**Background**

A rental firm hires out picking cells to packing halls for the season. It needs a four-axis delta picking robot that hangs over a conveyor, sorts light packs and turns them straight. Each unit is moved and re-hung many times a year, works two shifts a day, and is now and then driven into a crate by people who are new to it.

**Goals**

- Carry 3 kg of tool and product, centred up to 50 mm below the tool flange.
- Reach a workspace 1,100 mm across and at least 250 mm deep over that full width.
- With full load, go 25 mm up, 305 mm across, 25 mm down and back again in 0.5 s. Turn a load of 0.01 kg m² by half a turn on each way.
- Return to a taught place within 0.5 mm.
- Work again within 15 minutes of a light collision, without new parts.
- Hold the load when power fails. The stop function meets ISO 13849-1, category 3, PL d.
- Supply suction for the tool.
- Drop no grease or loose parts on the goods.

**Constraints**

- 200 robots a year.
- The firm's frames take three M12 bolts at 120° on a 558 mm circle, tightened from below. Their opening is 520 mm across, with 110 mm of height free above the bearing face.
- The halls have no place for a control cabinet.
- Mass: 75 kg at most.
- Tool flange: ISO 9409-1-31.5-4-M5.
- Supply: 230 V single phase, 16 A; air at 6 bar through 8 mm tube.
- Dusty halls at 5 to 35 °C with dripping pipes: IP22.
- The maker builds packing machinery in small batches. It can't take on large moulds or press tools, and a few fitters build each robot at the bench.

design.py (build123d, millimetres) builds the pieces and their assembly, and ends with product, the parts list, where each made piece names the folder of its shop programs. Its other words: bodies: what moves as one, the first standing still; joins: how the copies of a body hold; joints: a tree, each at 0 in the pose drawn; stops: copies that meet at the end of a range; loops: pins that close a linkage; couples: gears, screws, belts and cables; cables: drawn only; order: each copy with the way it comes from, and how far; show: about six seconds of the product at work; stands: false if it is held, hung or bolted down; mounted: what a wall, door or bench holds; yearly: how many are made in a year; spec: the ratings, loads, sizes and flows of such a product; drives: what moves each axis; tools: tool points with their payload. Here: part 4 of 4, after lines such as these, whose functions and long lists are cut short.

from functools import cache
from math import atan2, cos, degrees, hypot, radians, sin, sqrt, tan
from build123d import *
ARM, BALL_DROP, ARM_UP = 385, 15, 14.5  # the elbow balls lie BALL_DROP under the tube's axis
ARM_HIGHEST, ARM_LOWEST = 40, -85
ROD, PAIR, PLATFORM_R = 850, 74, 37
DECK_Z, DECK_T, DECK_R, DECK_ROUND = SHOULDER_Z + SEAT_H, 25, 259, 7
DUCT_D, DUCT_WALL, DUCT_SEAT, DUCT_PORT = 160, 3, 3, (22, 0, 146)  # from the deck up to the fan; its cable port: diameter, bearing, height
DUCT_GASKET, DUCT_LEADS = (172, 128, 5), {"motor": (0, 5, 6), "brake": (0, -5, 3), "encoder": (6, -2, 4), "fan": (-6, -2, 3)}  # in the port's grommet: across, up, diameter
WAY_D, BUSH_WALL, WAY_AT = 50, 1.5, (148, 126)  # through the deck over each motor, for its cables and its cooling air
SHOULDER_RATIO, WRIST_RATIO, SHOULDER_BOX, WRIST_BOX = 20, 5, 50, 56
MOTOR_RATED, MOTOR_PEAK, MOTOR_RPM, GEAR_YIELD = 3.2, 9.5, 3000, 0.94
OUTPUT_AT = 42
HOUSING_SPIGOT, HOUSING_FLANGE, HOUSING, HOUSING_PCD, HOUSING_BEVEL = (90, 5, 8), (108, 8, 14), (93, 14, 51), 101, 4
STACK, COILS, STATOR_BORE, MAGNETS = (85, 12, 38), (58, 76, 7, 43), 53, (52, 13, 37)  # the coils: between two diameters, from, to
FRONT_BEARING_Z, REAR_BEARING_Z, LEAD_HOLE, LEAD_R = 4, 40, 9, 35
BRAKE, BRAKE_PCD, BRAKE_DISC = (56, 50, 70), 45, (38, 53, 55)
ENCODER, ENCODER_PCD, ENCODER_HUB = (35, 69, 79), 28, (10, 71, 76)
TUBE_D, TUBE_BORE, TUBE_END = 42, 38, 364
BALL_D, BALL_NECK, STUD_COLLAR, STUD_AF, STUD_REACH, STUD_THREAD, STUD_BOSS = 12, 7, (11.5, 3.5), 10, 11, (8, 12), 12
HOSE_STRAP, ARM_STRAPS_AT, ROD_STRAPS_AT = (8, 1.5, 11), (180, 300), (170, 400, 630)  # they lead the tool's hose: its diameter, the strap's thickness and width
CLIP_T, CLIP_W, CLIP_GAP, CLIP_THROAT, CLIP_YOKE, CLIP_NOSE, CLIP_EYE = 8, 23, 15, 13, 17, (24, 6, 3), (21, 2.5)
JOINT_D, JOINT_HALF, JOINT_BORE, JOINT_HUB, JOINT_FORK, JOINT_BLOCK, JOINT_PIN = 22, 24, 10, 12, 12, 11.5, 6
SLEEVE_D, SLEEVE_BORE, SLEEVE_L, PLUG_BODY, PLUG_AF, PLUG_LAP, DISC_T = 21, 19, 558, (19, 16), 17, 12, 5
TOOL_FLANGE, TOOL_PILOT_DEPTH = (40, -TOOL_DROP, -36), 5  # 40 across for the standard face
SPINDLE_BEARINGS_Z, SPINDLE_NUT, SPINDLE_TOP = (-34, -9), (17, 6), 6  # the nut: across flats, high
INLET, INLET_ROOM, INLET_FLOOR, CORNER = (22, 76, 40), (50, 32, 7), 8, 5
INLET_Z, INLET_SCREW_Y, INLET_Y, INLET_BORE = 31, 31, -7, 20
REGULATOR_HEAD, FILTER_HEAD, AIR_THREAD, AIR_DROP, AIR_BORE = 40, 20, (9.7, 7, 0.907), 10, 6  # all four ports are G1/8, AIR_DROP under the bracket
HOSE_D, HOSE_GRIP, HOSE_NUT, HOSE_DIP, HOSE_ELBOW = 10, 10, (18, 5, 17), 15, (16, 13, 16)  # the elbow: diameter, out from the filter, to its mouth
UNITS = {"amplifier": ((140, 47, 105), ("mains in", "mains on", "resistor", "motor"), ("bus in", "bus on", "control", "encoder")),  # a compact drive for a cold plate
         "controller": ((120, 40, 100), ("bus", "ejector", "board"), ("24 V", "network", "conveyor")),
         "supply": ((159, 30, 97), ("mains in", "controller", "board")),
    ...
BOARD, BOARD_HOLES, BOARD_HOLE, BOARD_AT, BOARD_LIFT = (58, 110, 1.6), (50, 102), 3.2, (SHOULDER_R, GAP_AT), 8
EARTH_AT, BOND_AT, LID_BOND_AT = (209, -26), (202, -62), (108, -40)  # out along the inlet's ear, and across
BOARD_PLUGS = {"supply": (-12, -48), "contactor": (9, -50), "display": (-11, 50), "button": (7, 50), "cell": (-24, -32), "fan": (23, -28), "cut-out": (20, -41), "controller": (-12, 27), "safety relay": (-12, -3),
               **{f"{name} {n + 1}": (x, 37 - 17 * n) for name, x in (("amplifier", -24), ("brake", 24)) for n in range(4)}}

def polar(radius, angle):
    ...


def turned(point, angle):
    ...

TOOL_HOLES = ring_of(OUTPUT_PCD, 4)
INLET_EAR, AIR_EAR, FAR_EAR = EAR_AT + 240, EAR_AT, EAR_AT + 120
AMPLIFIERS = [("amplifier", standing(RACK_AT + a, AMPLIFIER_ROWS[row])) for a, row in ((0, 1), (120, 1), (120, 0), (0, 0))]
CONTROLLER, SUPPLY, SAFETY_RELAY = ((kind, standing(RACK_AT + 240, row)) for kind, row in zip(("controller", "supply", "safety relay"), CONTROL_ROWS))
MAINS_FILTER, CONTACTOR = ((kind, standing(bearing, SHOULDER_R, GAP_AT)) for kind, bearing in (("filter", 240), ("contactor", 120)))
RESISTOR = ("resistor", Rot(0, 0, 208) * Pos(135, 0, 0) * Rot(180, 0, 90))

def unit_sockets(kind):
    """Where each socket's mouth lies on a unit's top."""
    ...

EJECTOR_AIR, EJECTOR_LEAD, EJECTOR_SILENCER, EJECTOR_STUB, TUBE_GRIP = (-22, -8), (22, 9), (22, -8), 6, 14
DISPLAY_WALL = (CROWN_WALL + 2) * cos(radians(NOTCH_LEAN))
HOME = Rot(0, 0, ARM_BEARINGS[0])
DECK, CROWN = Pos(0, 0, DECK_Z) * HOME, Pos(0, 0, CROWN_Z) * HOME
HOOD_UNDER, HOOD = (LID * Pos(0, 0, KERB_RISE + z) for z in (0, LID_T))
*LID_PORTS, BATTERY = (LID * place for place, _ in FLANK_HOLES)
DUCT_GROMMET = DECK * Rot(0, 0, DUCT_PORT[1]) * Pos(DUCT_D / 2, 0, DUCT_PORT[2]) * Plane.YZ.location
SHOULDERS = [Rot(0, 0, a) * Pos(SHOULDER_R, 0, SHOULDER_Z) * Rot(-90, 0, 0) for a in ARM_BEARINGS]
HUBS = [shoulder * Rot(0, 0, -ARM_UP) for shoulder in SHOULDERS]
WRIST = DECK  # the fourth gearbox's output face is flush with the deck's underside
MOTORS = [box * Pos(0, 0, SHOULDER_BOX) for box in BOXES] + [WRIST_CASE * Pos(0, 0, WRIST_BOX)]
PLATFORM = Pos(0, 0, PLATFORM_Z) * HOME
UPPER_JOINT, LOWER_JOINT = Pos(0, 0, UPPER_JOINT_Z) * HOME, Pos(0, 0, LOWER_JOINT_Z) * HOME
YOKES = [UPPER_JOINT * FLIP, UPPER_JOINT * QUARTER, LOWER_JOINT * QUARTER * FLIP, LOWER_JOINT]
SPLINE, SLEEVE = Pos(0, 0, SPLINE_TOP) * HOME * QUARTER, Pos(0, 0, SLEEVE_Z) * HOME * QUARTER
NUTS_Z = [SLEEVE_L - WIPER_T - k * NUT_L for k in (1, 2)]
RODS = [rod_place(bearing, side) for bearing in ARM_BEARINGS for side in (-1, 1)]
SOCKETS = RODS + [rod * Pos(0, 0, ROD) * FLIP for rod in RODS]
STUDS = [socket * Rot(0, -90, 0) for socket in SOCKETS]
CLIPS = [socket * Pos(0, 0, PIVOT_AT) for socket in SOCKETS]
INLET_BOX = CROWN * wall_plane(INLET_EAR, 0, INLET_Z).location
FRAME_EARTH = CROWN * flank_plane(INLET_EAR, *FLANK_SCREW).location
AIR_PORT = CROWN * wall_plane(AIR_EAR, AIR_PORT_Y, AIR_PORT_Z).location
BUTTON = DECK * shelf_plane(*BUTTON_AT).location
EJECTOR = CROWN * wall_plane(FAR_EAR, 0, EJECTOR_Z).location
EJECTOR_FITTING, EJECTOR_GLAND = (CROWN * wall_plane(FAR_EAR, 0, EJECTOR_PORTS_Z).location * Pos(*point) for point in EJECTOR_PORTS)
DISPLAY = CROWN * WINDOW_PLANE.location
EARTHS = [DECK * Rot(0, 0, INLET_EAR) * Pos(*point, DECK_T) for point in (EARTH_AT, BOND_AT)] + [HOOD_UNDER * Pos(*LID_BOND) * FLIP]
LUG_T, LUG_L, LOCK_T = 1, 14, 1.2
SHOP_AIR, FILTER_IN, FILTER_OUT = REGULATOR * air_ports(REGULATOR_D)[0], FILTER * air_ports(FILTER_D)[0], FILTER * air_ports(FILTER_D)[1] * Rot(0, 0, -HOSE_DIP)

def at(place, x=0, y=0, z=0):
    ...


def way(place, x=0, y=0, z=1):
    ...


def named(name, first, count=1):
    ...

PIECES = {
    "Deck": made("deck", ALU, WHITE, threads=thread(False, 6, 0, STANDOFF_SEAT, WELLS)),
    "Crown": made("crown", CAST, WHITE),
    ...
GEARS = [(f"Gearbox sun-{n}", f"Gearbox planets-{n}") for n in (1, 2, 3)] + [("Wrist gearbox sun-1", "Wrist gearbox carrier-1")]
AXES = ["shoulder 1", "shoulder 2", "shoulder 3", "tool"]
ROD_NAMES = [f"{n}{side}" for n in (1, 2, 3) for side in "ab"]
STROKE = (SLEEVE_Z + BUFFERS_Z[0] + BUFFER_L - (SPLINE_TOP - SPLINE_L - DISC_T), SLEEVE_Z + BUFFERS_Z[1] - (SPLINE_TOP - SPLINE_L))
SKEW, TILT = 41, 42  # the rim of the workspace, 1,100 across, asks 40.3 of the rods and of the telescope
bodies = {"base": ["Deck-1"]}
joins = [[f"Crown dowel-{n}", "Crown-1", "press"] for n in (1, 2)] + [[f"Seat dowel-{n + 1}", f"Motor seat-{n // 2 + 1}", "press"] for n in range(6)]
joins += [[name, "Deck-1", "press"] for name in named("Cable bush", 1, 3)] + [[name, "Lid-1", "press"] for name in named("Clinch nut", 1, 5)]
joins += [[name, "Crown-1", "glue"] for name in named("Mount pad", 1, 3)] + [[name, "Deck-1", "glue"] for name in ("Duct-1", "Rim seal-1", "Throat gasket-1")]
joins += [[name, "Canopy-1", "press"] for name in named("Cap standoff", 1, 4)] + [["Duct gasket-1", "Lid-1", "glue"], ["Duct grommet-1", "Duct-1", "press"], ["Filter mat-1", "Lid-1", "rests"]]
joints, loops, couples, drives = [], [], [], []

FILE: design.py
for n in (1, 2, 3):
    bodies[f"arm {n}"] = [f"{name}-{n}" for name in ("Hub", "Wear sleeve", "Hub washer", "Gearbox carrier", "Output dowel", "Hub cap", "Cap ring", "Arm tube", "Elbow head")]
    bodies[f"arm {n}"] += named("Hub screw", 7 * n - 6, 7) + named("Tube pin", 2 * n - 1, 2) + named("Ball stud", 2 * n - 1, 2)
    bodies[f"arm {n}"] += [f"{name}-{n}" for name in ("Gearbox planets", "Gearbox bearing inner ring", "Carrier plate")] + named("Carrier screw", 4 * n - 3, 4) + named("Output planet", 4 * n - 3, 4)
    joins += [[f"Gearbox {inner}-{n}", f"Gearbox {outer}-{n}", "press"] for inner, outer in (("ring gear", "case"), ("bearing inner ring", "carrier"))]
    joins += [[planet, f"Gearbox carrier-{n}", "press"] for planet in named("Output planet", 4 * n - 3, 4)]
    joins += [[f"Arm tube-{n}", f"Hub-{n}", "glue"], [f"Arm tube-{n}", f"Elbow head-{n}", "glue"], [f"Lip seal-{n}", f"Collar-{n}", "press"], [f"Wear sleeve-{n}", f"Hub-{n}", "press"],
              [f"Cap ring-{n}", f"Hub-{n}", "press"], [f"Output dowel-{n}", f"Hub-{n}", "press"], [f"Tube pin-{2 * n - 1}", f"Hub-{n}", "press"], [f"Tube pin-{2 * n}", f"Elbow head-{n}", "press"]]
    joints.append({"name": AXES[n - 1], "type": "hinge", "on": "base", "moves": f"arm {n}", "at": at(SHOULDERS[n - 1], z=OUTPUT_AT), "axis": way(SHOULDERS[n - 1]), "range": [ARM_UP - ARM_HIGHEST, ARM_UP - ARM_LOWEST]})
bodies["drive yoke"] = ["Wrist gearbox carrier-1", "Output dowel-4", "Drive stub-1", "Yoke-1", "Joint key-1"] + named("Stub screw", 1, 4)
joins.append(["Output dowel-4", "Wrist gearbox carrier-1", "press"])
joints.append({"name": "tool", "type": "hinge", "on": "base", "moves": "drive yoke", "at": at(WRIST), "axis": [0, 0, 1], "range": [-360, 360]})

for n, (axis, (sun, wheels), motor) in enumerate(zip(AXES, GEARS, MOTORS), 1):
    ratio = SHOULDER_RATIO if n < 4 else WRIST_RATIO
    bodies[f"rotor {n}"] = [f"{name}-{n}" for name in ("Rotor shaft", "Rotor", "Brake disc", "Encoder disc", "Tail screw", "Bearing inner ring")] + [f"Bearing inner ring-{n + 4}", sun]
    joins += [[f"Stator-{n}", f"Motor housing-{n}", "glue"], [f"Lead grommet-{n}", f"Motor housing-{n}", "press"], [f"Rotor-{n}", f"Rotor shaft-{n}", "glue"], [sun, f"Rotor shaft-{n}", "press"],
              [f"Bearing inner ring-{n}", f"Rotor shaft-{n}", "press"], [f"Bearing inner ring-{n + 4}", f"Rotor shaft-{n}", "press"], [f"Motor seal-{n}", f"Motor flange-{n}", "press"]]
    joints.append({"name": f"motor {n}", "type": "hinge", "on": "base", "moves": f"rotor {n}", "at": at(motor, z=FRONT_BEARING_Z), "axis": way(motor)})
    couples.append({"follows": f"motor {n}", "drive": axis, "ratio": ratio, "between": [sun, wheels], "unit": True})
    rating = {"rated": round(MOTOR_RATED * ratio * GEAR_YIELD), "peak": round(MOTOR_PEAK * ratio * GEAR_YIELD), "speed": 6 * MOTOR_RPM / ratio}
    if n == 4:
        rating = {"rated": 10, "peak": 13, "speed": 2000}  # the amplifier holds it to what spline and universal joints bear
    drives.append({"joint": axis, "by": [f"Stator-{n}", f"Rotor-{n}"], **rating, "brake": True})

ELBOW_FOLDS, ELBOW_OPENS, PLATFORM_SWING = 10, 100, 60  # the workspace asks 2, 78 and 44
SIDEWAYS = {"tilt": [-SKEW, SKEW], "lean": [-SKEW, SKEW]}
ELBOW_TURN = {"a": [-ELBOW_OPENS, ELBOW_FOLDS], "b": [-ELBOW_FOLDS, ELBOW_OPENS]}
for n, (name, rod) in enumerate(zip(ROD_NAMES, RODS), 1):
    bodies[f"rod {name}"] = [f"Rod-{n}"] + [f"{piece}-{end}" for piece in ("Socket", "Liner", "Pivot pin") for end in (n, n + 6)]
    for end in (n, n + 6):
        joins += [[f"Rod-{n}", f"Socket-{end}", "glue"], [f"Liner-{end}", f"Socket-{end}", "press"], [f"Pivot pin-{end}", f"Socket-{end}", "press"]]
    joints.append({"name": f"elbow {name}", "type": "ball", "on": f"arm {name[0]}", "moves": f"rod {name}", "at": at(rod), "axis": way(rod, 1, 0, 0), "range": SIDEWAYS | {"turn": ELBOW_TURN[name[1]]}})
    if n > 1:
        loops.append({"between": [f"rod {name}", "platform"], "type": "ball", "at": at(rod, z=ROD), "axis": way(rod, 1, 0, 0)})
joints.append({"name": "platform ball", "type": "ball", "on": "rod 1a", "moves": "platform", "at": at(RODS[0], z=ROD), "axis": way(RODS[0], 1, 0, 0), "range": SIDEWAYS | {"turn": [-PLATFORM_SWING, PLATFORM_SWING]}})

for body, tube, straps in (("arm 2", "Arm tube-2", named("Arm strap", 1, 2)), ("rod 2a", "Rod-3", named("Rod strap", 1, 3))):
    bodies[body] += straps
    joins += [[strap, tube, "press"] for strap in straps]

# Each spring and its two clips stay parallel to the balls, so the spring keeps its length and its 50 N. The three stand as one rigid link
for k in range(6):
    link, arm, first, second = f"{'lower' if k > 2 else 'upper'} link {k % 3 + 1}", k % 3 + 1, CLIPS[2 * k], CLIPS[2 * k + 1]
    bodies[link] = named("Clip", 2 * k + 1, 2) + [f"Spring-{k + 1}"]
    joins += [[f"Spring-{k + 1}", clip_name, "linked"] for clip_name in named("Clip", 2 * k + 1, 2)]
    joints.append({"name": link + " pivot", "type": "hinge", "on": f"rod {arm}a", "moves": link, "at": at(first), "axis": way(first, 0, 1, 0), "range": [-SKEW, SKEW]})
    loops += [{"between": [link, f"rod {arm}b"], "at": at(second, y=side * (CLIP_W + CLIP_GAP) / 4), "axis": way(second, 0, 1, 0)} for side in (-1, 1)]

bodies |= {
    "platform": ["Platform-1", "Platform ring-1", "Wave spring-5", "Retaining plate-1"] + named("Plate screw", 1, 3) + named("Bearing outer ring", 9, 2) + named("Ball stud", 7, 6),
    "upper cross": ["Cross-1"],
    "spline": ["Yoke-2", "Joint key-2", "Spline shaft-1", "Guide disc-1", "Disc washer-1", "Disc screw-1"],
    "telescope tube": ["Telescope tube-1", "Wiper-1", "Tube plug-1", "Yoke-3", "Joint key-3"] + named("Spline nut", 1, 2) + named("Buffer", 1, 2),
    "lower cross": ["Cross-2"],
    "spindle": ["Spindle-1", "Spindle spacer-1", "Spindle nut-1", "Yoke-4", "Joint key-4"] + named("Bearing inner ring", 9, 2),
}
joins += [[f"Yoke-{n}", shaft, "press"] for n, shaft in enumerate(("Drive stub-1", "Spline shaft-1", "Tube plug-1", "Spindle-1"), 1)]
joins += [[piece, "Telescope tube-1", "glue"] for piece in ("Spline nut-1", "Spline nut-2", "Buffer-1", "Buffer-2", "Tube plug-1")] + [["Wiper-1", "Telescope tube-1", "press"]]
joins += [["Bearing outer ring-10", "Platform-1", "press"], ["Bearing inner ring-9", "Spindle-1", "press"]]
joins += [["Platform ring-1", "Platform-1", "glue"], ["Status display-1", "Crown-1", "glue"]]
joints += [
    {"name": "upper joint x", "type": "hinge", "on": "drive yoke", "moves": "upper cross", "at": at(UPPER_JOINT), "axis": way(HOME, 1, 0, 0), "range": [-TILT, TILT]},
    {"name": "upper joint y", "type": "hinge", "on": "upper cross", "moves": "spline", "at": at(UPPER_JOINT), "axis": way(HOME, 0, 1, 0), "range": [-TILT, TILT]},
    {"name": "telescope", "type": "slide", "on": "spline", "moves": "telescope tube", "at": at(SLEEVE, z=NUTS_Z[0]), "axis": [0, 0, -1], "range": list(STROKE)},
    {"name": "lower joint y", "type": "hinge", "on": "telescope tube", "moves": "lower cross", "at": at(LOWER_JOINT), "axis": way(HOME, 0, 1, 0), "range": [-TILT, TILT]},
    {"name": "spindle", "type": "hinge", "on": "platform", "moves": "spindle", "at": at(PLATFORM, z=SPINDLE_BEARINGS_Z[1]), "axis": [0, 0, 1]},
]
loops += [{"between": ["lower cross", "spindle"], "at": at(LOWER_JOINT, side * (JOINT_FORK + JOINT_D) / 4), "axis": way(HOME, 1, 0, 0)} for side in (-1, 1)]


# ---------------------------------------------------------------- order of assembly
def put(copies, toward=None, travel=40):
    """One step: the copies come from the side that toward points to."""
    step = {"put": [copies] if isinstance(copies, str) else copies}
    return step | {"from": toward, "travel": travel} if toward else step


def group(name, steps, toward, travel):
    return [{"group": name, "steps": steps}, put("@" + name, toward, travel)]


def bearing(n):
    return [f"Bearing outer ring-{n}", f"Bearing inner ring-{n}"]


UP, DOWN = [0, 0, 1], [0, 0, -1]


def gearbox_steps(n):
    """A shoulder's gearbox is built into its seat from behind, and filled with grease. The outer ring's depth, with the ring pressed home, and the spigot are measured; the shim is 0.02 to 0.05 thicker than their difference."""
    back, front = way(SHOULDERS[n - 1]), way(SHOULDERS[n - 1], z=-1)
    output = [put(f"Gearbox carrier-{n}"), put([f"Gearbox bearing-{n}", f"Gearbox bearing inner ring-{n}"], back, 16), put(f"Carrier plate-{n}", back, 10),
              put(named("Carrier screw", 4 * n - 3, 4), back, 14), put(named("Output planet", 4 * n - 3, 4), back, 22)]
    case = [put(f"Gearbox case-{n}"), put(f"Gearbox ring gear-{n}", front, 30)]
    return [put(f"Motor seat-{n}"), put(named("Seat dowel", 2 * n - 1, 2), UP, 12), *group(f"output {n}", output, back, 60), put(f"Bearing shim-{n}", back, 40), put(f"Gearbox planets-{n}", back, 40),
            put(f"Case ring-{n}", back, 40), *group(f"case {n}", case, back, 40), put(named("Gearbox screw", 8 * n - 7, 8), front, 35)]


def motor_steps(n):
    """The motor is built and run by itself, and goes on its gearbox whole. A 0.3 shim tube guides the magnets into the stator; the pinion is pressed on through the seal before the brake goes on, with the rear bearing's inner ring on a tube anvil 16 x 12.5, so no force passes the balls or the shaft's tail."""
    back, front = way(MOTORS[n - 1]), way(MOTORS[n - 1], z=-1)
    rotor = [put(f"Rotor shaft-{n}"), put(f"Rotor-{n}", front, 60), put(bearing(n), front, 26), put(bearing(n + 4), back, 36)]
    shield = [put(f"Motor flange-{n}"), put([f"Motor seal-{n}", f"Flange ring-{n}"], front, 8), put(f"Wave spring-{n}", back, 12)]
    motor = [put(f"Motor housing-{n}"), put(f"Lead grommet-{n}", back, 10), put(f"Stator-{n}", front, 45), *group(f"shaft {n}", rotor, front, 75),
             *group(f"shield {n}", shield, front, 26), put(named("Housing screw", 4 * n - 3, 4), back, 50), put(GEARS[n - 1][0], front, 16),
             put([f"Brake-{n}", f"Brake disc-{n}"], back, 28), put(named("Brake screw", 3 * n - 2, 3), back, 30),
             put([f"Encoder-{n}", f"Encoder disc-{n}"], back, 15), put(named("Encoder screw", 2 * n - 1, 2) + [f"Tail screw-{n}"], back, 20)]
    return [*group(f"motor {n}", motor, back, 32), put(named("Flange screw", 4 * n - 3, 4), back, 60)]


def stud_steps(first, count):
    return [put(f"Ball stud-{n}", way(STUDS[n - 1]), 14) for n in range(first, first + count)]


order = [put("Deck-1"), put(named("Cable bush", 1, 3), DOWN, 30), put("Rim seal-1", DOWN, 10)]
for n in (1, 2, 3):
    order += [*group(f"drive {n}", gearbox_steps(n) + motor_steps(n), DOWN, 160), put(named("Seat screw", 4 * n - 3, 4), UP)]
wrist = [put(["Wrist gearbox case-1", "Wrist gearbox carrier-1", *named("Wrist gearbox bearing", 1, 2)]), *motor_steps(4)]
order += [*group("drive 4", wrist, UP, 40), put(named("Wrist gearbox screw", 1, 8), DOWN, 30), put("Duct-1", UP, 140), put("Duct grommet-1", way(DUCT_GROMMET), 10)]
order += [put(named("Amplifier", 1, 4) + ["Controller-1", "Power supply-1", "Safety relay-1", "Mains filter-1", "Contactor-1"] + named("Earth lug", 1, 2), UP, 140),
          put(named("Earth lock washer", 1, 2), UP, 110), put(named("Unit screw", 1, 18) + named("Earth screw", 1, 2), UP, 120),
          put("Braking resistor-1", DOWN, 160), put(named("Unit screw", 19, 2), DOWN, 160),
          put(named("Board spacer", 1, 4), UP, 110), put("Brake board-1", UP, 110), put(named("Board screw", 1, 4), UP, 110)]
crown = [put("Crown-1"), put(named("Crown dowel", 1, 2), DOWN, 16), put(named("Mount pad", 1, 3), UP, 10), put("Status display-1", way(DISPLAY, z=-1), 20), put("Frame earth screw-1", way(FRAME_EARTH), 12)]
lid = [put("Lid-1"), put(named("Clinch nut", 1, 4), DOWN, 10), put("Clinch nut-5", UP, 10), put("Duct gasket-1", DOWN, 10)]
for place, unit, nut in zip([*LID_PORTS, BATTERY], named("Lid socket", 1, 3) + ["Battery holder-1"], named("Socket nut", 1, 3) + ["Holder nut-1"]):
    lid += [put(unit, way(place), 35), put(nut, way(place, z=-1), 30)]
lid += [put("Fan-1", UP), put("Filter mat-1", UP, 45), *group("canopy", [put("Canopy-1"), put(named("Cap standoff", 1, 4), DOWN, 25)], UP, 40), put(named("Fan screw", 1, 4), UP, 50),
        put("Fan cap-1", UP, 20), put(named("Fan cap screw", 1, 4), UP, 12), *(put(name, DOWN, 12) for name in ("Earth lug-3", "Earth lock washer-3", "Lid earth screw-1"))]
order += [*group("crown", crown, UP, 150), put(named("Crown screw", 1, 6), DOWN, 50),
          put("Inlet box-1", way(INLET_BOX), 80), put(named("Inlet screw", 1, 2), way(INLET_BOX), 80), put("Supply socket-1", way(INLET_BOX), 60), put("Hose fitting-1", way(AIR_PORT), 90),
          put(["Air fitting-1", "Cable gland-1"], way(EJECTOR), 90), put("Ejector-1", way(EJECTOR), 90), put(named("Unit screw", 21, 2), way(EJECTOR), 90),
          put("Lid ring-1", UP, 50), *group("lid", lid, UP, 60), put(named("Lid screw", 1, 9), UP, 20), put("Output dowel-4", DOWN, 20),
          put(named("Lobe post", 1, 3) + named("Shelf post", 1, 3), DOWN, 160), put(named("Seal washer", 1, 6), DOWN, 120), put("Throat gasket-1", DOWN, 160)]
spindle = [put("Spindle-1"), put(bearing(9), UP, 55), put("Spindle spacer-1", UP, 47)]
carrier = [put("Platform-1"), *stud_steps(7, 6), put(bearing(10), UP, 18), put("Retaining plate-1", UP, 12), put(named("Plate screw", 1, 3), UP, 16),
           put("Wave spring-5", DOWN, 14), put("Platform ring-1", DOWN, 8), *group("spindle", spindle, DOWN, 64), put("Spindle nut-1", UP, 22)]
keys = [put(f"Joint key-{n}", way(place, 1, 0, 0), 20) for n, place in enumerate(YOKES, 1)]
# Each joint is pressed first on drive stub or spindle, which stands with its flange on the anvil, and then on the clamped spline or the plug.
# The ram bears on a hardened bar 11.5 x 6 that lies through the fork, on the hub's back, so that no force passes needles or ball bearings.
upper_joint = [put("Drive stub-1"), keys[0], put(["Yoke-1", "Cross-1", "Yoke-2"], DOWN, 15)]
carrier += [keys[3], put(["Yoke-4", "Cross-2", "Yoke-3"], UP, 15)]
telescope = [put(["Spline shaft-1", "Spline nut-1"]), put("Wiper-1", UP, 50), keys[1], *group("upper joint", upper_joint, UP, 15),
             *(put(name, DOWN, SLEEVE_L) for name in ("Spline nut-2", "Buffer-2")), put("Guide disc-1", DOWN, 10), put("Disc washer-1", DOWN, 10), put("Disc screw-1", DOWN, 20),
             put("Telescope tube-1", DOWN, SLEEVE_L), put("Buffer-1", DOWN, 25),
             *group("lower joint", [put("Tube plug-1"), keys[2], *group("platform", carrier, DOWN, 15)], DOWN, 20)]
fitted = [put("Cover-1"), put("Release button-1", way(BUTTON), 30), put("Button nut-1", way(BUTTON, z=-1), 22)]

order += [*group("cover", fitted, DOWN, 180), put(named("Cover screw", 1, 6), DOWN, 30), *group("telescope", telescope, DOWN, 160)]
order += [put(f"Stub screw-{n}") | {"path": [[0, 0, -200], way(WRIST, 20 * x, 20 * y, 0)]} for n, (x, y) in enumerate(TOOL_HOLES, 1)]
for n, (shoulder, place) in enumerate(zip(SHOULDERS, HUBS), 1):
    front, back, out = way(shoulder, z=-1), way(shoulder), way(place, 1, 0, 0)
    arm = [put(f"Hub-{n}"), put([f"Wear sleeve-{n}", f"Output dowel-{n}"], back, 18), put(f"Arm tube-{n}", out),
           *(put(strap, out, TUBE_END - x) for strap, x in zip(named("Arm strap", 1, 2 * (n == 2)), ARM_STRAPS_AT)), put(f"Elbow head-{n}", out),
           put(named("Tube pin", 2 * n - 1, 2), way(place, 0, -1, 0), 10), *stud_steps(2 * n - 1, 2)]
    order += [*group(f"collar {n}", [put(f"Collar-{n}"), put(f"Lip seal-{n}", back, 16), put(f"Collar gasket-{n}", back, 16)], front, 22), put(named("Collar screw", 4 * n - 3, 4), front, 26),
              *group(f"upper arm {n}", arm, front, 22), put(f"Hub washer-{n}", front, 62), put(named("Hub screw", 7 * n - 6, 7), front, 85),
              *group(f"cap {n}", [put(f"Hub cap-{n}"), put(f"Cap ring-{n}", back, 8)], front, 10)]
for n, rod in enumerate(RODS, 1):
    steps = [put(f"Rod-{n}"), *(put(strap, way(rod), ROD - z) for strap, z in zip(named("Rod strap", 1, 3 * (n == 3)), ROD_STRAPS_AT))]
    for end in (n, n + 6):
        place = SOCKETS[end - 1]
        steps += [put(f"Socket-{end}", way(place, z=-1), 16), put(f"Liner-{end}", way(place, 1, 0, 0), 16), put(f"Clip-{end}", way(place, 1, 0, 0), 16), put(f"Pivot pin-{end}", way(place, 0, 1, 0), 28)]
    order += group(f"forearm {ROD_NAMES[n - 1]}", steps, way(rod, -1, 0, 0), BALL_D / 2 + 0.5)
order += [put(f"Spring-{k + 1}") | {"in_place": "threaded"} for k in range(6)]  # stretched and hooked into the clips' eyes
piped = [put(["Air filter-1", "Filter bowl-1"]), put("Hose elbow-1", way(FILTER_OUT), 10), put("Air nipple-1", way(FILTER_IN), 10),
         put(["Air regulator-1", "Regulator bowl-1", "Air gauge-1"], way(FILTER_IN), 10), put("Air inlet-1", way(SHOP_AIR), 10), put(named("Drain", 1, 2), DOWN, 8)]
air = [put("Air bracket-1"), *group("filter and regulator", piped, DOWN, 10), put(named("Air unit screw", 1, 4), UP, 14)]
order += [put("Bracket clamp-1", UP, 10), *group("air units", air, DOWN, 30), put(named("Clamp screw", 1, 2), DOWN, 35)]

# ---------------------------------------------------------------- cables and hoses, in the deck's coordinates, but for the air hose
BEND = 3.4  # radius of a bend, in diameters
CLEAR_OF_DUCT, UNDER_DECK, LOOP_LEVEL = 96, -13, 70  # the lid's leads hang in loops down to LOOP_LEVEL, so that it can be lifted and tipped aside
LOW_LEVEL, AIR_LEVEL, BRAKE_LEVEL, SIGNAL_LEVEL, BUS_LEVEL, MOTOR_LEVEL, MAINS_LEVEL = 124, 136, 141, 144, 147.5, 151, 154
MAINS, MOTOR_LEAD, SIGNAL_LEAD, BUS, LOW_VOLTS, EARTH_WIRE = (7, "grey rubber"), (6, "orange rubber"), (4, "black rubber"), (5, "purple rubber"), (3, "black rubber"), (3, "green rubber")
MAINS_LEAD, AIR_HOSE, AIR_TUBE = (6, "grey rubber"), (HOSE_D, "#aab4dc plastic"), (AIR_BORE, "blue plastic")


def cable(kind, *corners):
    """Straight runs between the corners, each corner rounded."""
    points = [Vector(at(DECK, *corner)) for corner in corners]
    runs = [(b - a).normalized() for a, b in zip(points, points[1:])]
    radius, through = BEND * kind[0], [(points[0], runs[0])]
    for corner, before, after in zip(points[1:], runs, runs[1:]):
        half = radians(before.get_angle(after)) / 2
        middle = corner + (after - before).normalized() * radius * (1 / cos(half) - 1)
        through += [(corner - before * radius * tan(half), before), (middle, (before + after).normalized()), (corner + after * radius * tan(half), after)]
    through.append((points[-1], runs[-1]))
    return {"d": kind[0], "finish": kind[1], "through": [["base", list(point), list(heading)] for point, heading in through]}


def across(start, end, level):
    """The corners of a level run; where the duct is in the way, it winds round it."""
    a, b = Vector(*start[:2], 0), Vector(*end[:2], 0)
    nearest = a + (b - a) * min(max(a.dot(a - b) / (b - a).length ** 2, 0), 1)
    bearing, sweep = degrees(atan2(a.Y, a.X)), degrees(atan2(a.cross(b).Z, a.dot(b)))
    count = 1 if nearest.length > CLEAR_OF_DUCT - 8 else int(abs(sweep) // 45) + 1
    between = [polar(max(CLEAR_OF_DUCT, 0.8 * (a.length + (b.length - a.length) * k / count)), bearing + sweep * k / count) for k in range(1, count)]
    return [(*point[:2], level) for point in (start, *between, end)]


def over(start, end, level):
    """Up from one place, across over the units, and down to another."""
    return [start, *across(start, end, level), end]


def looped(start, aside, end, level):
    """Down from the lid, up again a little aside, and over."""
    return [start, (*start[:2], LOOP_LEVEL), *over((start[0] + aside[0], start[1] + aside[1], LOOP_LEVEL), end, level)]


def port(unit, name):
    kind, place = unit
    return at(place, *unit_sockets(kind)[name])


def plug(name):
    return BOARD_AT[0] + BOARD_PLUGS[name][0], BOARD_AT[1] + BOARD_PLUGS[name][1], DECK_T + BOARD_LIFT + BOARD[2]


def on_deck(place, *points):
    return [at(DECK.inverse() * place, *point) for point in points]


def about(angle, *points):
    return [(*turned(point, angle), point[2]) for point in points]


def in_way(angle, x, y):
    """A place in one of the deck's cable ways, under the deck."""
    return about(angle, (WAY_AT[0] + x, WAY_AT[1] + y, UNDER_DECK))[0]


def through_duct(name, lead, end, rise=True):
    """From inside the duct up, out through its own hole in the grommet, and over."""
    side, level = DUCT_LEADS[name][0], DUCT_PORT[2] + DUCT_LEADS[name][1]
    inside, outside = about(DUCT_PORT[1], (DUCT_D / 2 - 17, side, level), (CLEAR_OF_DUCT + 24, side, level))
    return [*lead, *([(*lead[-1][:2], level)] if rise else []), *([] if name == "motor" else [inside]), *across(outside, end, level), end]


LEADS = [(0, -LEAD_R, COILS[3]), (*polar(BRAKE[0] / 2, -60), BRAKE[1] + 12), (*polar(ENCODER[0] / 2, -120), ENCODER[1] + 5)]  # where they leave stator, brake and encoder
cables = []
for n, (motor, amplifier_unit) in enumerate(zip(MOTORS[:3], AMPLIFIERS)):
    power, holding, feedback, power_bend = on_deck(motor, *LEADS, (0, -LEAD_R, HOUSING[2] + 24))
    cables += [cable(MOTOR_LEAD, power, power_bend, (*power_bend[:2], -20), *over(in_way(120 * n, -8, -6), port(amplifier_unit, "motor"), MOTOR_LEVEL)),
               cable(LOW_VOLTS, holding, (*holding[:2], -30), *over(in_way(120 * n, 5, -13), plug(f"brake {n + 1}"), BRAKE_LEVEL)),
               cable(SIGNAL_LEAD, feedback, (*feedback[:2], -30), *over(in_way(120 * n, -15, 5), port(amplifier_unit, "encoder"), SIGNAL_LEVEL))]
power, holding, feedback = on_deck(MOTORS[3], *LEADS)
holding, feedback = ([(x, y, z), (spread_out * x, spread_out * y, z)] for (x, y, z), spread_out in ((holding, 1.5), (feedback, 2)))
fan_lead = [*on_deck(HOOD, (*polar(25, -90), 4), (*polar(42, -90), 4)), *((*polar(66, bearing), LOOP_LEVEL) for bearing in (-90, -40))]
cables += [cable(MOTOR_LEAD, *through_duct("motor", [power], port(AMPLIFIERS[3], "motor"))), cable(LOW_VOLTS, *through_duct("brake", holding, plug("brake 4"))),
           cable(SIGNAL_LEAD, *through_duct("encoder", feedback, port(AMPLIFIERS[3], "encoder"), rise=False)), cable(LOW_VOLTS, *through_duct("fan", fan_lead, plug("fan")))]

CHAIN = [AMPLIFIERS[k] for k in (0, 3, 1, 2)]
inlet, earth = on_deck(INLET_BOX, (INLET_Y + 3, 0, INLET[0] - INLET_FLOOR), (INLET_Y - 4, -3, INLET[0] - INLET_FLOOR))
inlet_bend = about(INLET_EAR, (EARTH_AT[0] - 10, INLET_Y + 3, inlet[2]))[0]
earth_end, strap, lid_lug = (on_deck(place, (0, LUG_L - 1, LUG_T))[0] for place in EARTHS)
cables += [cable(MAINS, inlet, *over(inlet_bend, port(MAINS_FILTER, "mains in"), LOW_LEVEL)), cable(EARTH_WIRE, earth, (*earth_end[:2], earth[2]), earth_end),
           cable(EARTH_WIRE, *looped(lid_lug, turned((-10, -24), 240), strap, LOW_LEVEL)),
           cable(MAINS_LEAD, *over(port(MAINS_FILTER, "supply"), port(SUPPLY, "mains in"), MOTOR_LEVEL)),
           cable(MAINS, *over(port(MAINS_FILTER, "mains on"), port(CONTACTOR, "mains in"), MAINS_LEVEL)), cable(MAINS, *over(port(CONTACTOR, "mains on"), port(CHAIN[0], "mains in"), MAINS_LEVEL)),
           cable(BUS, *over(port(CONTROLLER, "bus"), port(CHAIN[0], "bus in"), BUS_LEVEL)),
           *(cable(kind, *over(port(a, name + " on"), port(b, name + " in"), level)) for kind, name, level in ((MAINS, "mains", MAINS_LEVEL), (BUS, "bus", BUS_LEVEL)) for a, b in zip(CHAIN, CHAIN[1:])),
           *(cable(SIGNAL_LEAD, *over(plug(f"amplifier {n}"), port(unit, "control"), SIGNAL_LEVEL)) for n, unit in enumerate(AMPLIFIERS, 1)),
           cable(LOW_VOLTS, *over(port(SUPPLY, "controller"), port(CONTROLLER, "24 V"), BRAKE_LEVEL)), cable(SIGNAL_LEAD, *over(port(SUPPLY, "board"), plug("supply"), BRAKE_LEVEL)),
           cable(SIGNAL_LEAD, *over(port(CONTACTOR, "coil"), plug("contactor"), SIGNAL_LEVEL)), cable(BUS, *over(port(CONTROLLER, "board"), plug("controller"), BUS_LEVEL)),
           cable(BUS, *over(port(SAFETY_RELAY, "board"), plug("safety relay"), BUS_LEVEL))]

lid_leads = [on_deck(place, (0, 0, -8), (0, 0, -20)) for place in LID_PORTS]
cell, cell_bend = on_deck(BATTERY, (0, 0, -30), (0, 0, -40))
screen, screen_bend = on_deck(DISPLAY, (0, 0, -DISPLAY_WALL - 5), (0, 0, -DISPLAY_WALL - 22))
button_back, button_bend = on_deck(BUTTON, (0, 0, -20), (0, 0, -42))
resistor_end, resistor_bend, cut_out, cut_out_bend = (at(RESISTOR[1], UNITS["resistor"][0][0] / 2 + out, y, -UNDER_DECK) for y in (-12, -4) for out in (0, 40))
cables += [cable(SIGNAL_LEAD, lead, *looped(bend, (-28, -6), port(*end), SIGNAL_LEVEL)) for (lead, bend), end in zip(lid_leads, ((SAFETY_RELAY, "stop"), (CONTROLLER, "network"), (CONTROLLER, "conveyor")))]
cables += [cable(LOW_VOLTS, cell, *looped(cell_bend, turned((-38, 14), 120), plug("cell"), BRAKE_LEVEL)),
           cable(LOW_VOLTS, screen, screen_bend, (*plug("display")[:2], screen_bend[2]), plug("display")),
           cable(LOW_VOLTS, button_back, button_bend, (*polar(208, -60), UNDER_DECK), *over(in_way(240, -4, 9), plug("button"), BRAKE_LEVEL)),
           cable(MAINS_LEAD, resistor_end, resistor_bend, *over(in_way(120, -6, 5), port(AMPLIFIERS[1], "resistor"), MOTOR_LEVEL)),
           cable(LOW_VOLTS, cut_out, cut_out_bend, *over(in_way(120, 2, -2), plug("cut-out"), BRAKE_LEVEL))]

HOSE_LOOP, HOSE_LEADS = [(378, -120, -3), (327, -15, -4)], (16, 30)  # its corners in the ear's coordinates; the straight runs out of elbow and fitting
hose_start = on_deck(FILTER_OUT, *((HOSE_ELBOW[2] + x, 0, HOSE_ELBOW[1]) for x in (-HOSE_GRIP, HOSE_LEADS[0])))
hose_end = on_deck(AIR_PORT, *((0, 0, HOSE_NUT[2] + z) for z in (HOSE_LEADS[1], -HOSE_GRIP)))
air_in, air_bend = on_deck(AIR_PORT, (0, 0, -14), (0, 0, -38))
cables.append(cable(AIR_HOSE, *hose_start, *about(AIR_EAR, *HOSE_LOOP), *hose_end))
EJECTOR_FRONT = UNITS["ejector"][0][2] + EJECTOR_STUB
for kind, wall, end, grip in ((AIR_TUBE, EJECTOR_FITTING, EJECTOR_AIR, TUBE_GRIP), (SIGNAL_LEAD, EJECTOR_GLAND, EJECTOR_LEAD, 0)):
    turn = EJECTOR_FRONT + BEND * kind[0] + 1
    inside, *outside = on_deck(wall, (0, 0, -38), (0, 0, turn))
    lead_in = [air_in, *over(air_bend, inside, AIR_LEVEL)] if kind == AIR_TUBE else over(port(CONTROLLER, "ejector"), inside, SIGNAL_LEVEL)
    cables.append(cable(kind, *lead_in, *outside, *on_deck(EJECTOR, (*end, turn), (*end, EJECTOR_FRONT - grip))))

# 230 V, 16 A: supply socket > breaker and filter > contactor > amplifiers 1, 4, 2, 3 (1.5 mm2); the filter also feeds the power supply.
# The amplifiers share their DC link, whose cores are drawn as part of the mains cable
# The controller limits the whole draw to 2,200 W, which is 16 A at a power factor of 0.6.
# The braking resistor has its own socket on amplifier 2, on 1.5 mm2. Its cut-out lies, through the board, in series with the contactor's coil:
#   a chopper that sticks on drops the mains, and they stay off until the cut-out is reset. The cover under it is flame-retardant.
# Earth: the socket's core has its own screw on the deck, and a strap runs on to the lid. Crown, drives and units are screwed to the deck's bare faces.
# 24 V, 6.5 A: from the power supply to the controller (0.5 A) and to the brake board (3.2 A, fused), which feeds amplifiers, brakes, contactor, safety relay, fan and display.
# Amplifier n: its control lead from the board brings 24 V (0.3 A), both torque-off channels and the 3.6 V cell that keeps the encoder's turns. The bus cable carries data only.
# Motor n: amplifier n, 5 A rated and 15 A peak on 0.75 mm2. Encoder n: 5 V from amplifier n.
# Brake n: output n of the brake board, 0.3 A; a zener clamp lets it close in about 15 ms. No other socket takes a brake's plug.
# Fan: a three-pole plug of its own series; the controller watches its tacho.
# Stop button, guard and reset button: on the first lid socket, two channels, to the safety relay. Its instant contact makes the controller brake with the motors, in 0.1 s and
#   within the workspace. Its two delayed contacts then cut both torque-off channels of all amplifiers; one also drops the contactor, the other the brakes.
#   It stays off until reset is pressed, and only resets if the contactor's mirror contact has closed: category 3, PL d.
# Release button: live only while the safety relay is off. The amplifiers then short the windings, so the platform sinks at under 0.1 m/s onto the telescope's buffer.
# The controller keeps the platform inside the workspace, and so inside the telescope's stroke, in joint moves too; a shoulder reaches its own limits only with the other two elsewhere.
# Mastering, at first build, after a motor change or a flat cell: with the brakes released each arm is lifted level, the gauge pin is pushed home, and the controller stores the counts (0.05 degrees).
#   With all three arms level the telescope is clear of both buffers. Until it is mastered the robot only jogs, slowly and at no more torque than lifts its own arms.
# Ejector valve: an output of the controller, whose current closes it; without current the suction stays on. Display: from the controller, through the board.
# Air, 6 bar: inlet > regulator > nipple > filter > elbow > 10 mm hose > reducing bulkhead > 6 mm tube > ejector, which sits outside under the far ear and blows there. The tool's hose plugs into its suction filter.
# Cooling: the fan draws about 100 m3/h, against 120 Pa, in under the canopy and through the mat, past the amplifiers, down the three ways onto the shoulder motors, and up through vents and duct.
#   Duct, port, rim and throat are sealed, so all of it is filtered and passes the motors. It leaves under the cap, away from the goods; canopy and cap keep drips out to IP22.
#   600 W, at the full rating, warm it by 18 K. The aluminium seats lead the gearboxes' heat into the deck, at 0.15 K/W.

product = {
    "name": "Four-axis delta picking robot",
    "yearly": 200,
    "pieces": PIECES,
    "bodies": bodies,
    "joins": joins,
    "joints": joints,
    "loops": loops,
    "couples": couples,
    "drives": drives,
    "stops": [{"joint": "telescope", "at": STROKE[0], "between": ["Guide disc-1", "Buffer-1"]}, {"joint": "telescope", "at": STROKE[1], "between": ["Guide disc-1", "Buffer-2"]}],
    "tools": [{"on": "Spindle-1", "at": at(PLATFORM, z=TOOL_FLANGE[1]), "payload_kg": 3}],
    "cables": cables,
    "order": order,
    "stands": False,
    "mounted": ["Crown-1"],
    "show": [{"move": dict(zip(AXES, pose)), "seconds": seconds} for pose, seconds in (
        ((58, 8, 8, 0), 0.9), ((70, 26, 26, 0), 0.5), ((58, 8, 8, 0), 0.5), ((-4, 42, 42, 180), 1.1), ((14, 54, 54, 180), 0.5), ((-4, 42, 42, 180), 0.5),
        ((28, 2, 52, -90), 0.8), ((28, 52, 2, 90), 0.9), ((0, 0, 0, 0), 0.8))],
    "spec": {"grams": 65000, "volts": 230, "watts": 2200, "ip": 22, "mates": [["Spindle-1", "PCD 31.5"]],
             "flows": [{"of": "air", "bar": 6, "in": at(SHOP_AIR, z=13), "out": at(FILTER_OUT, HOSE_ELBOW[2] - 2, 0, HOSE_ELBOW[1]), "bore": 4}]},
}
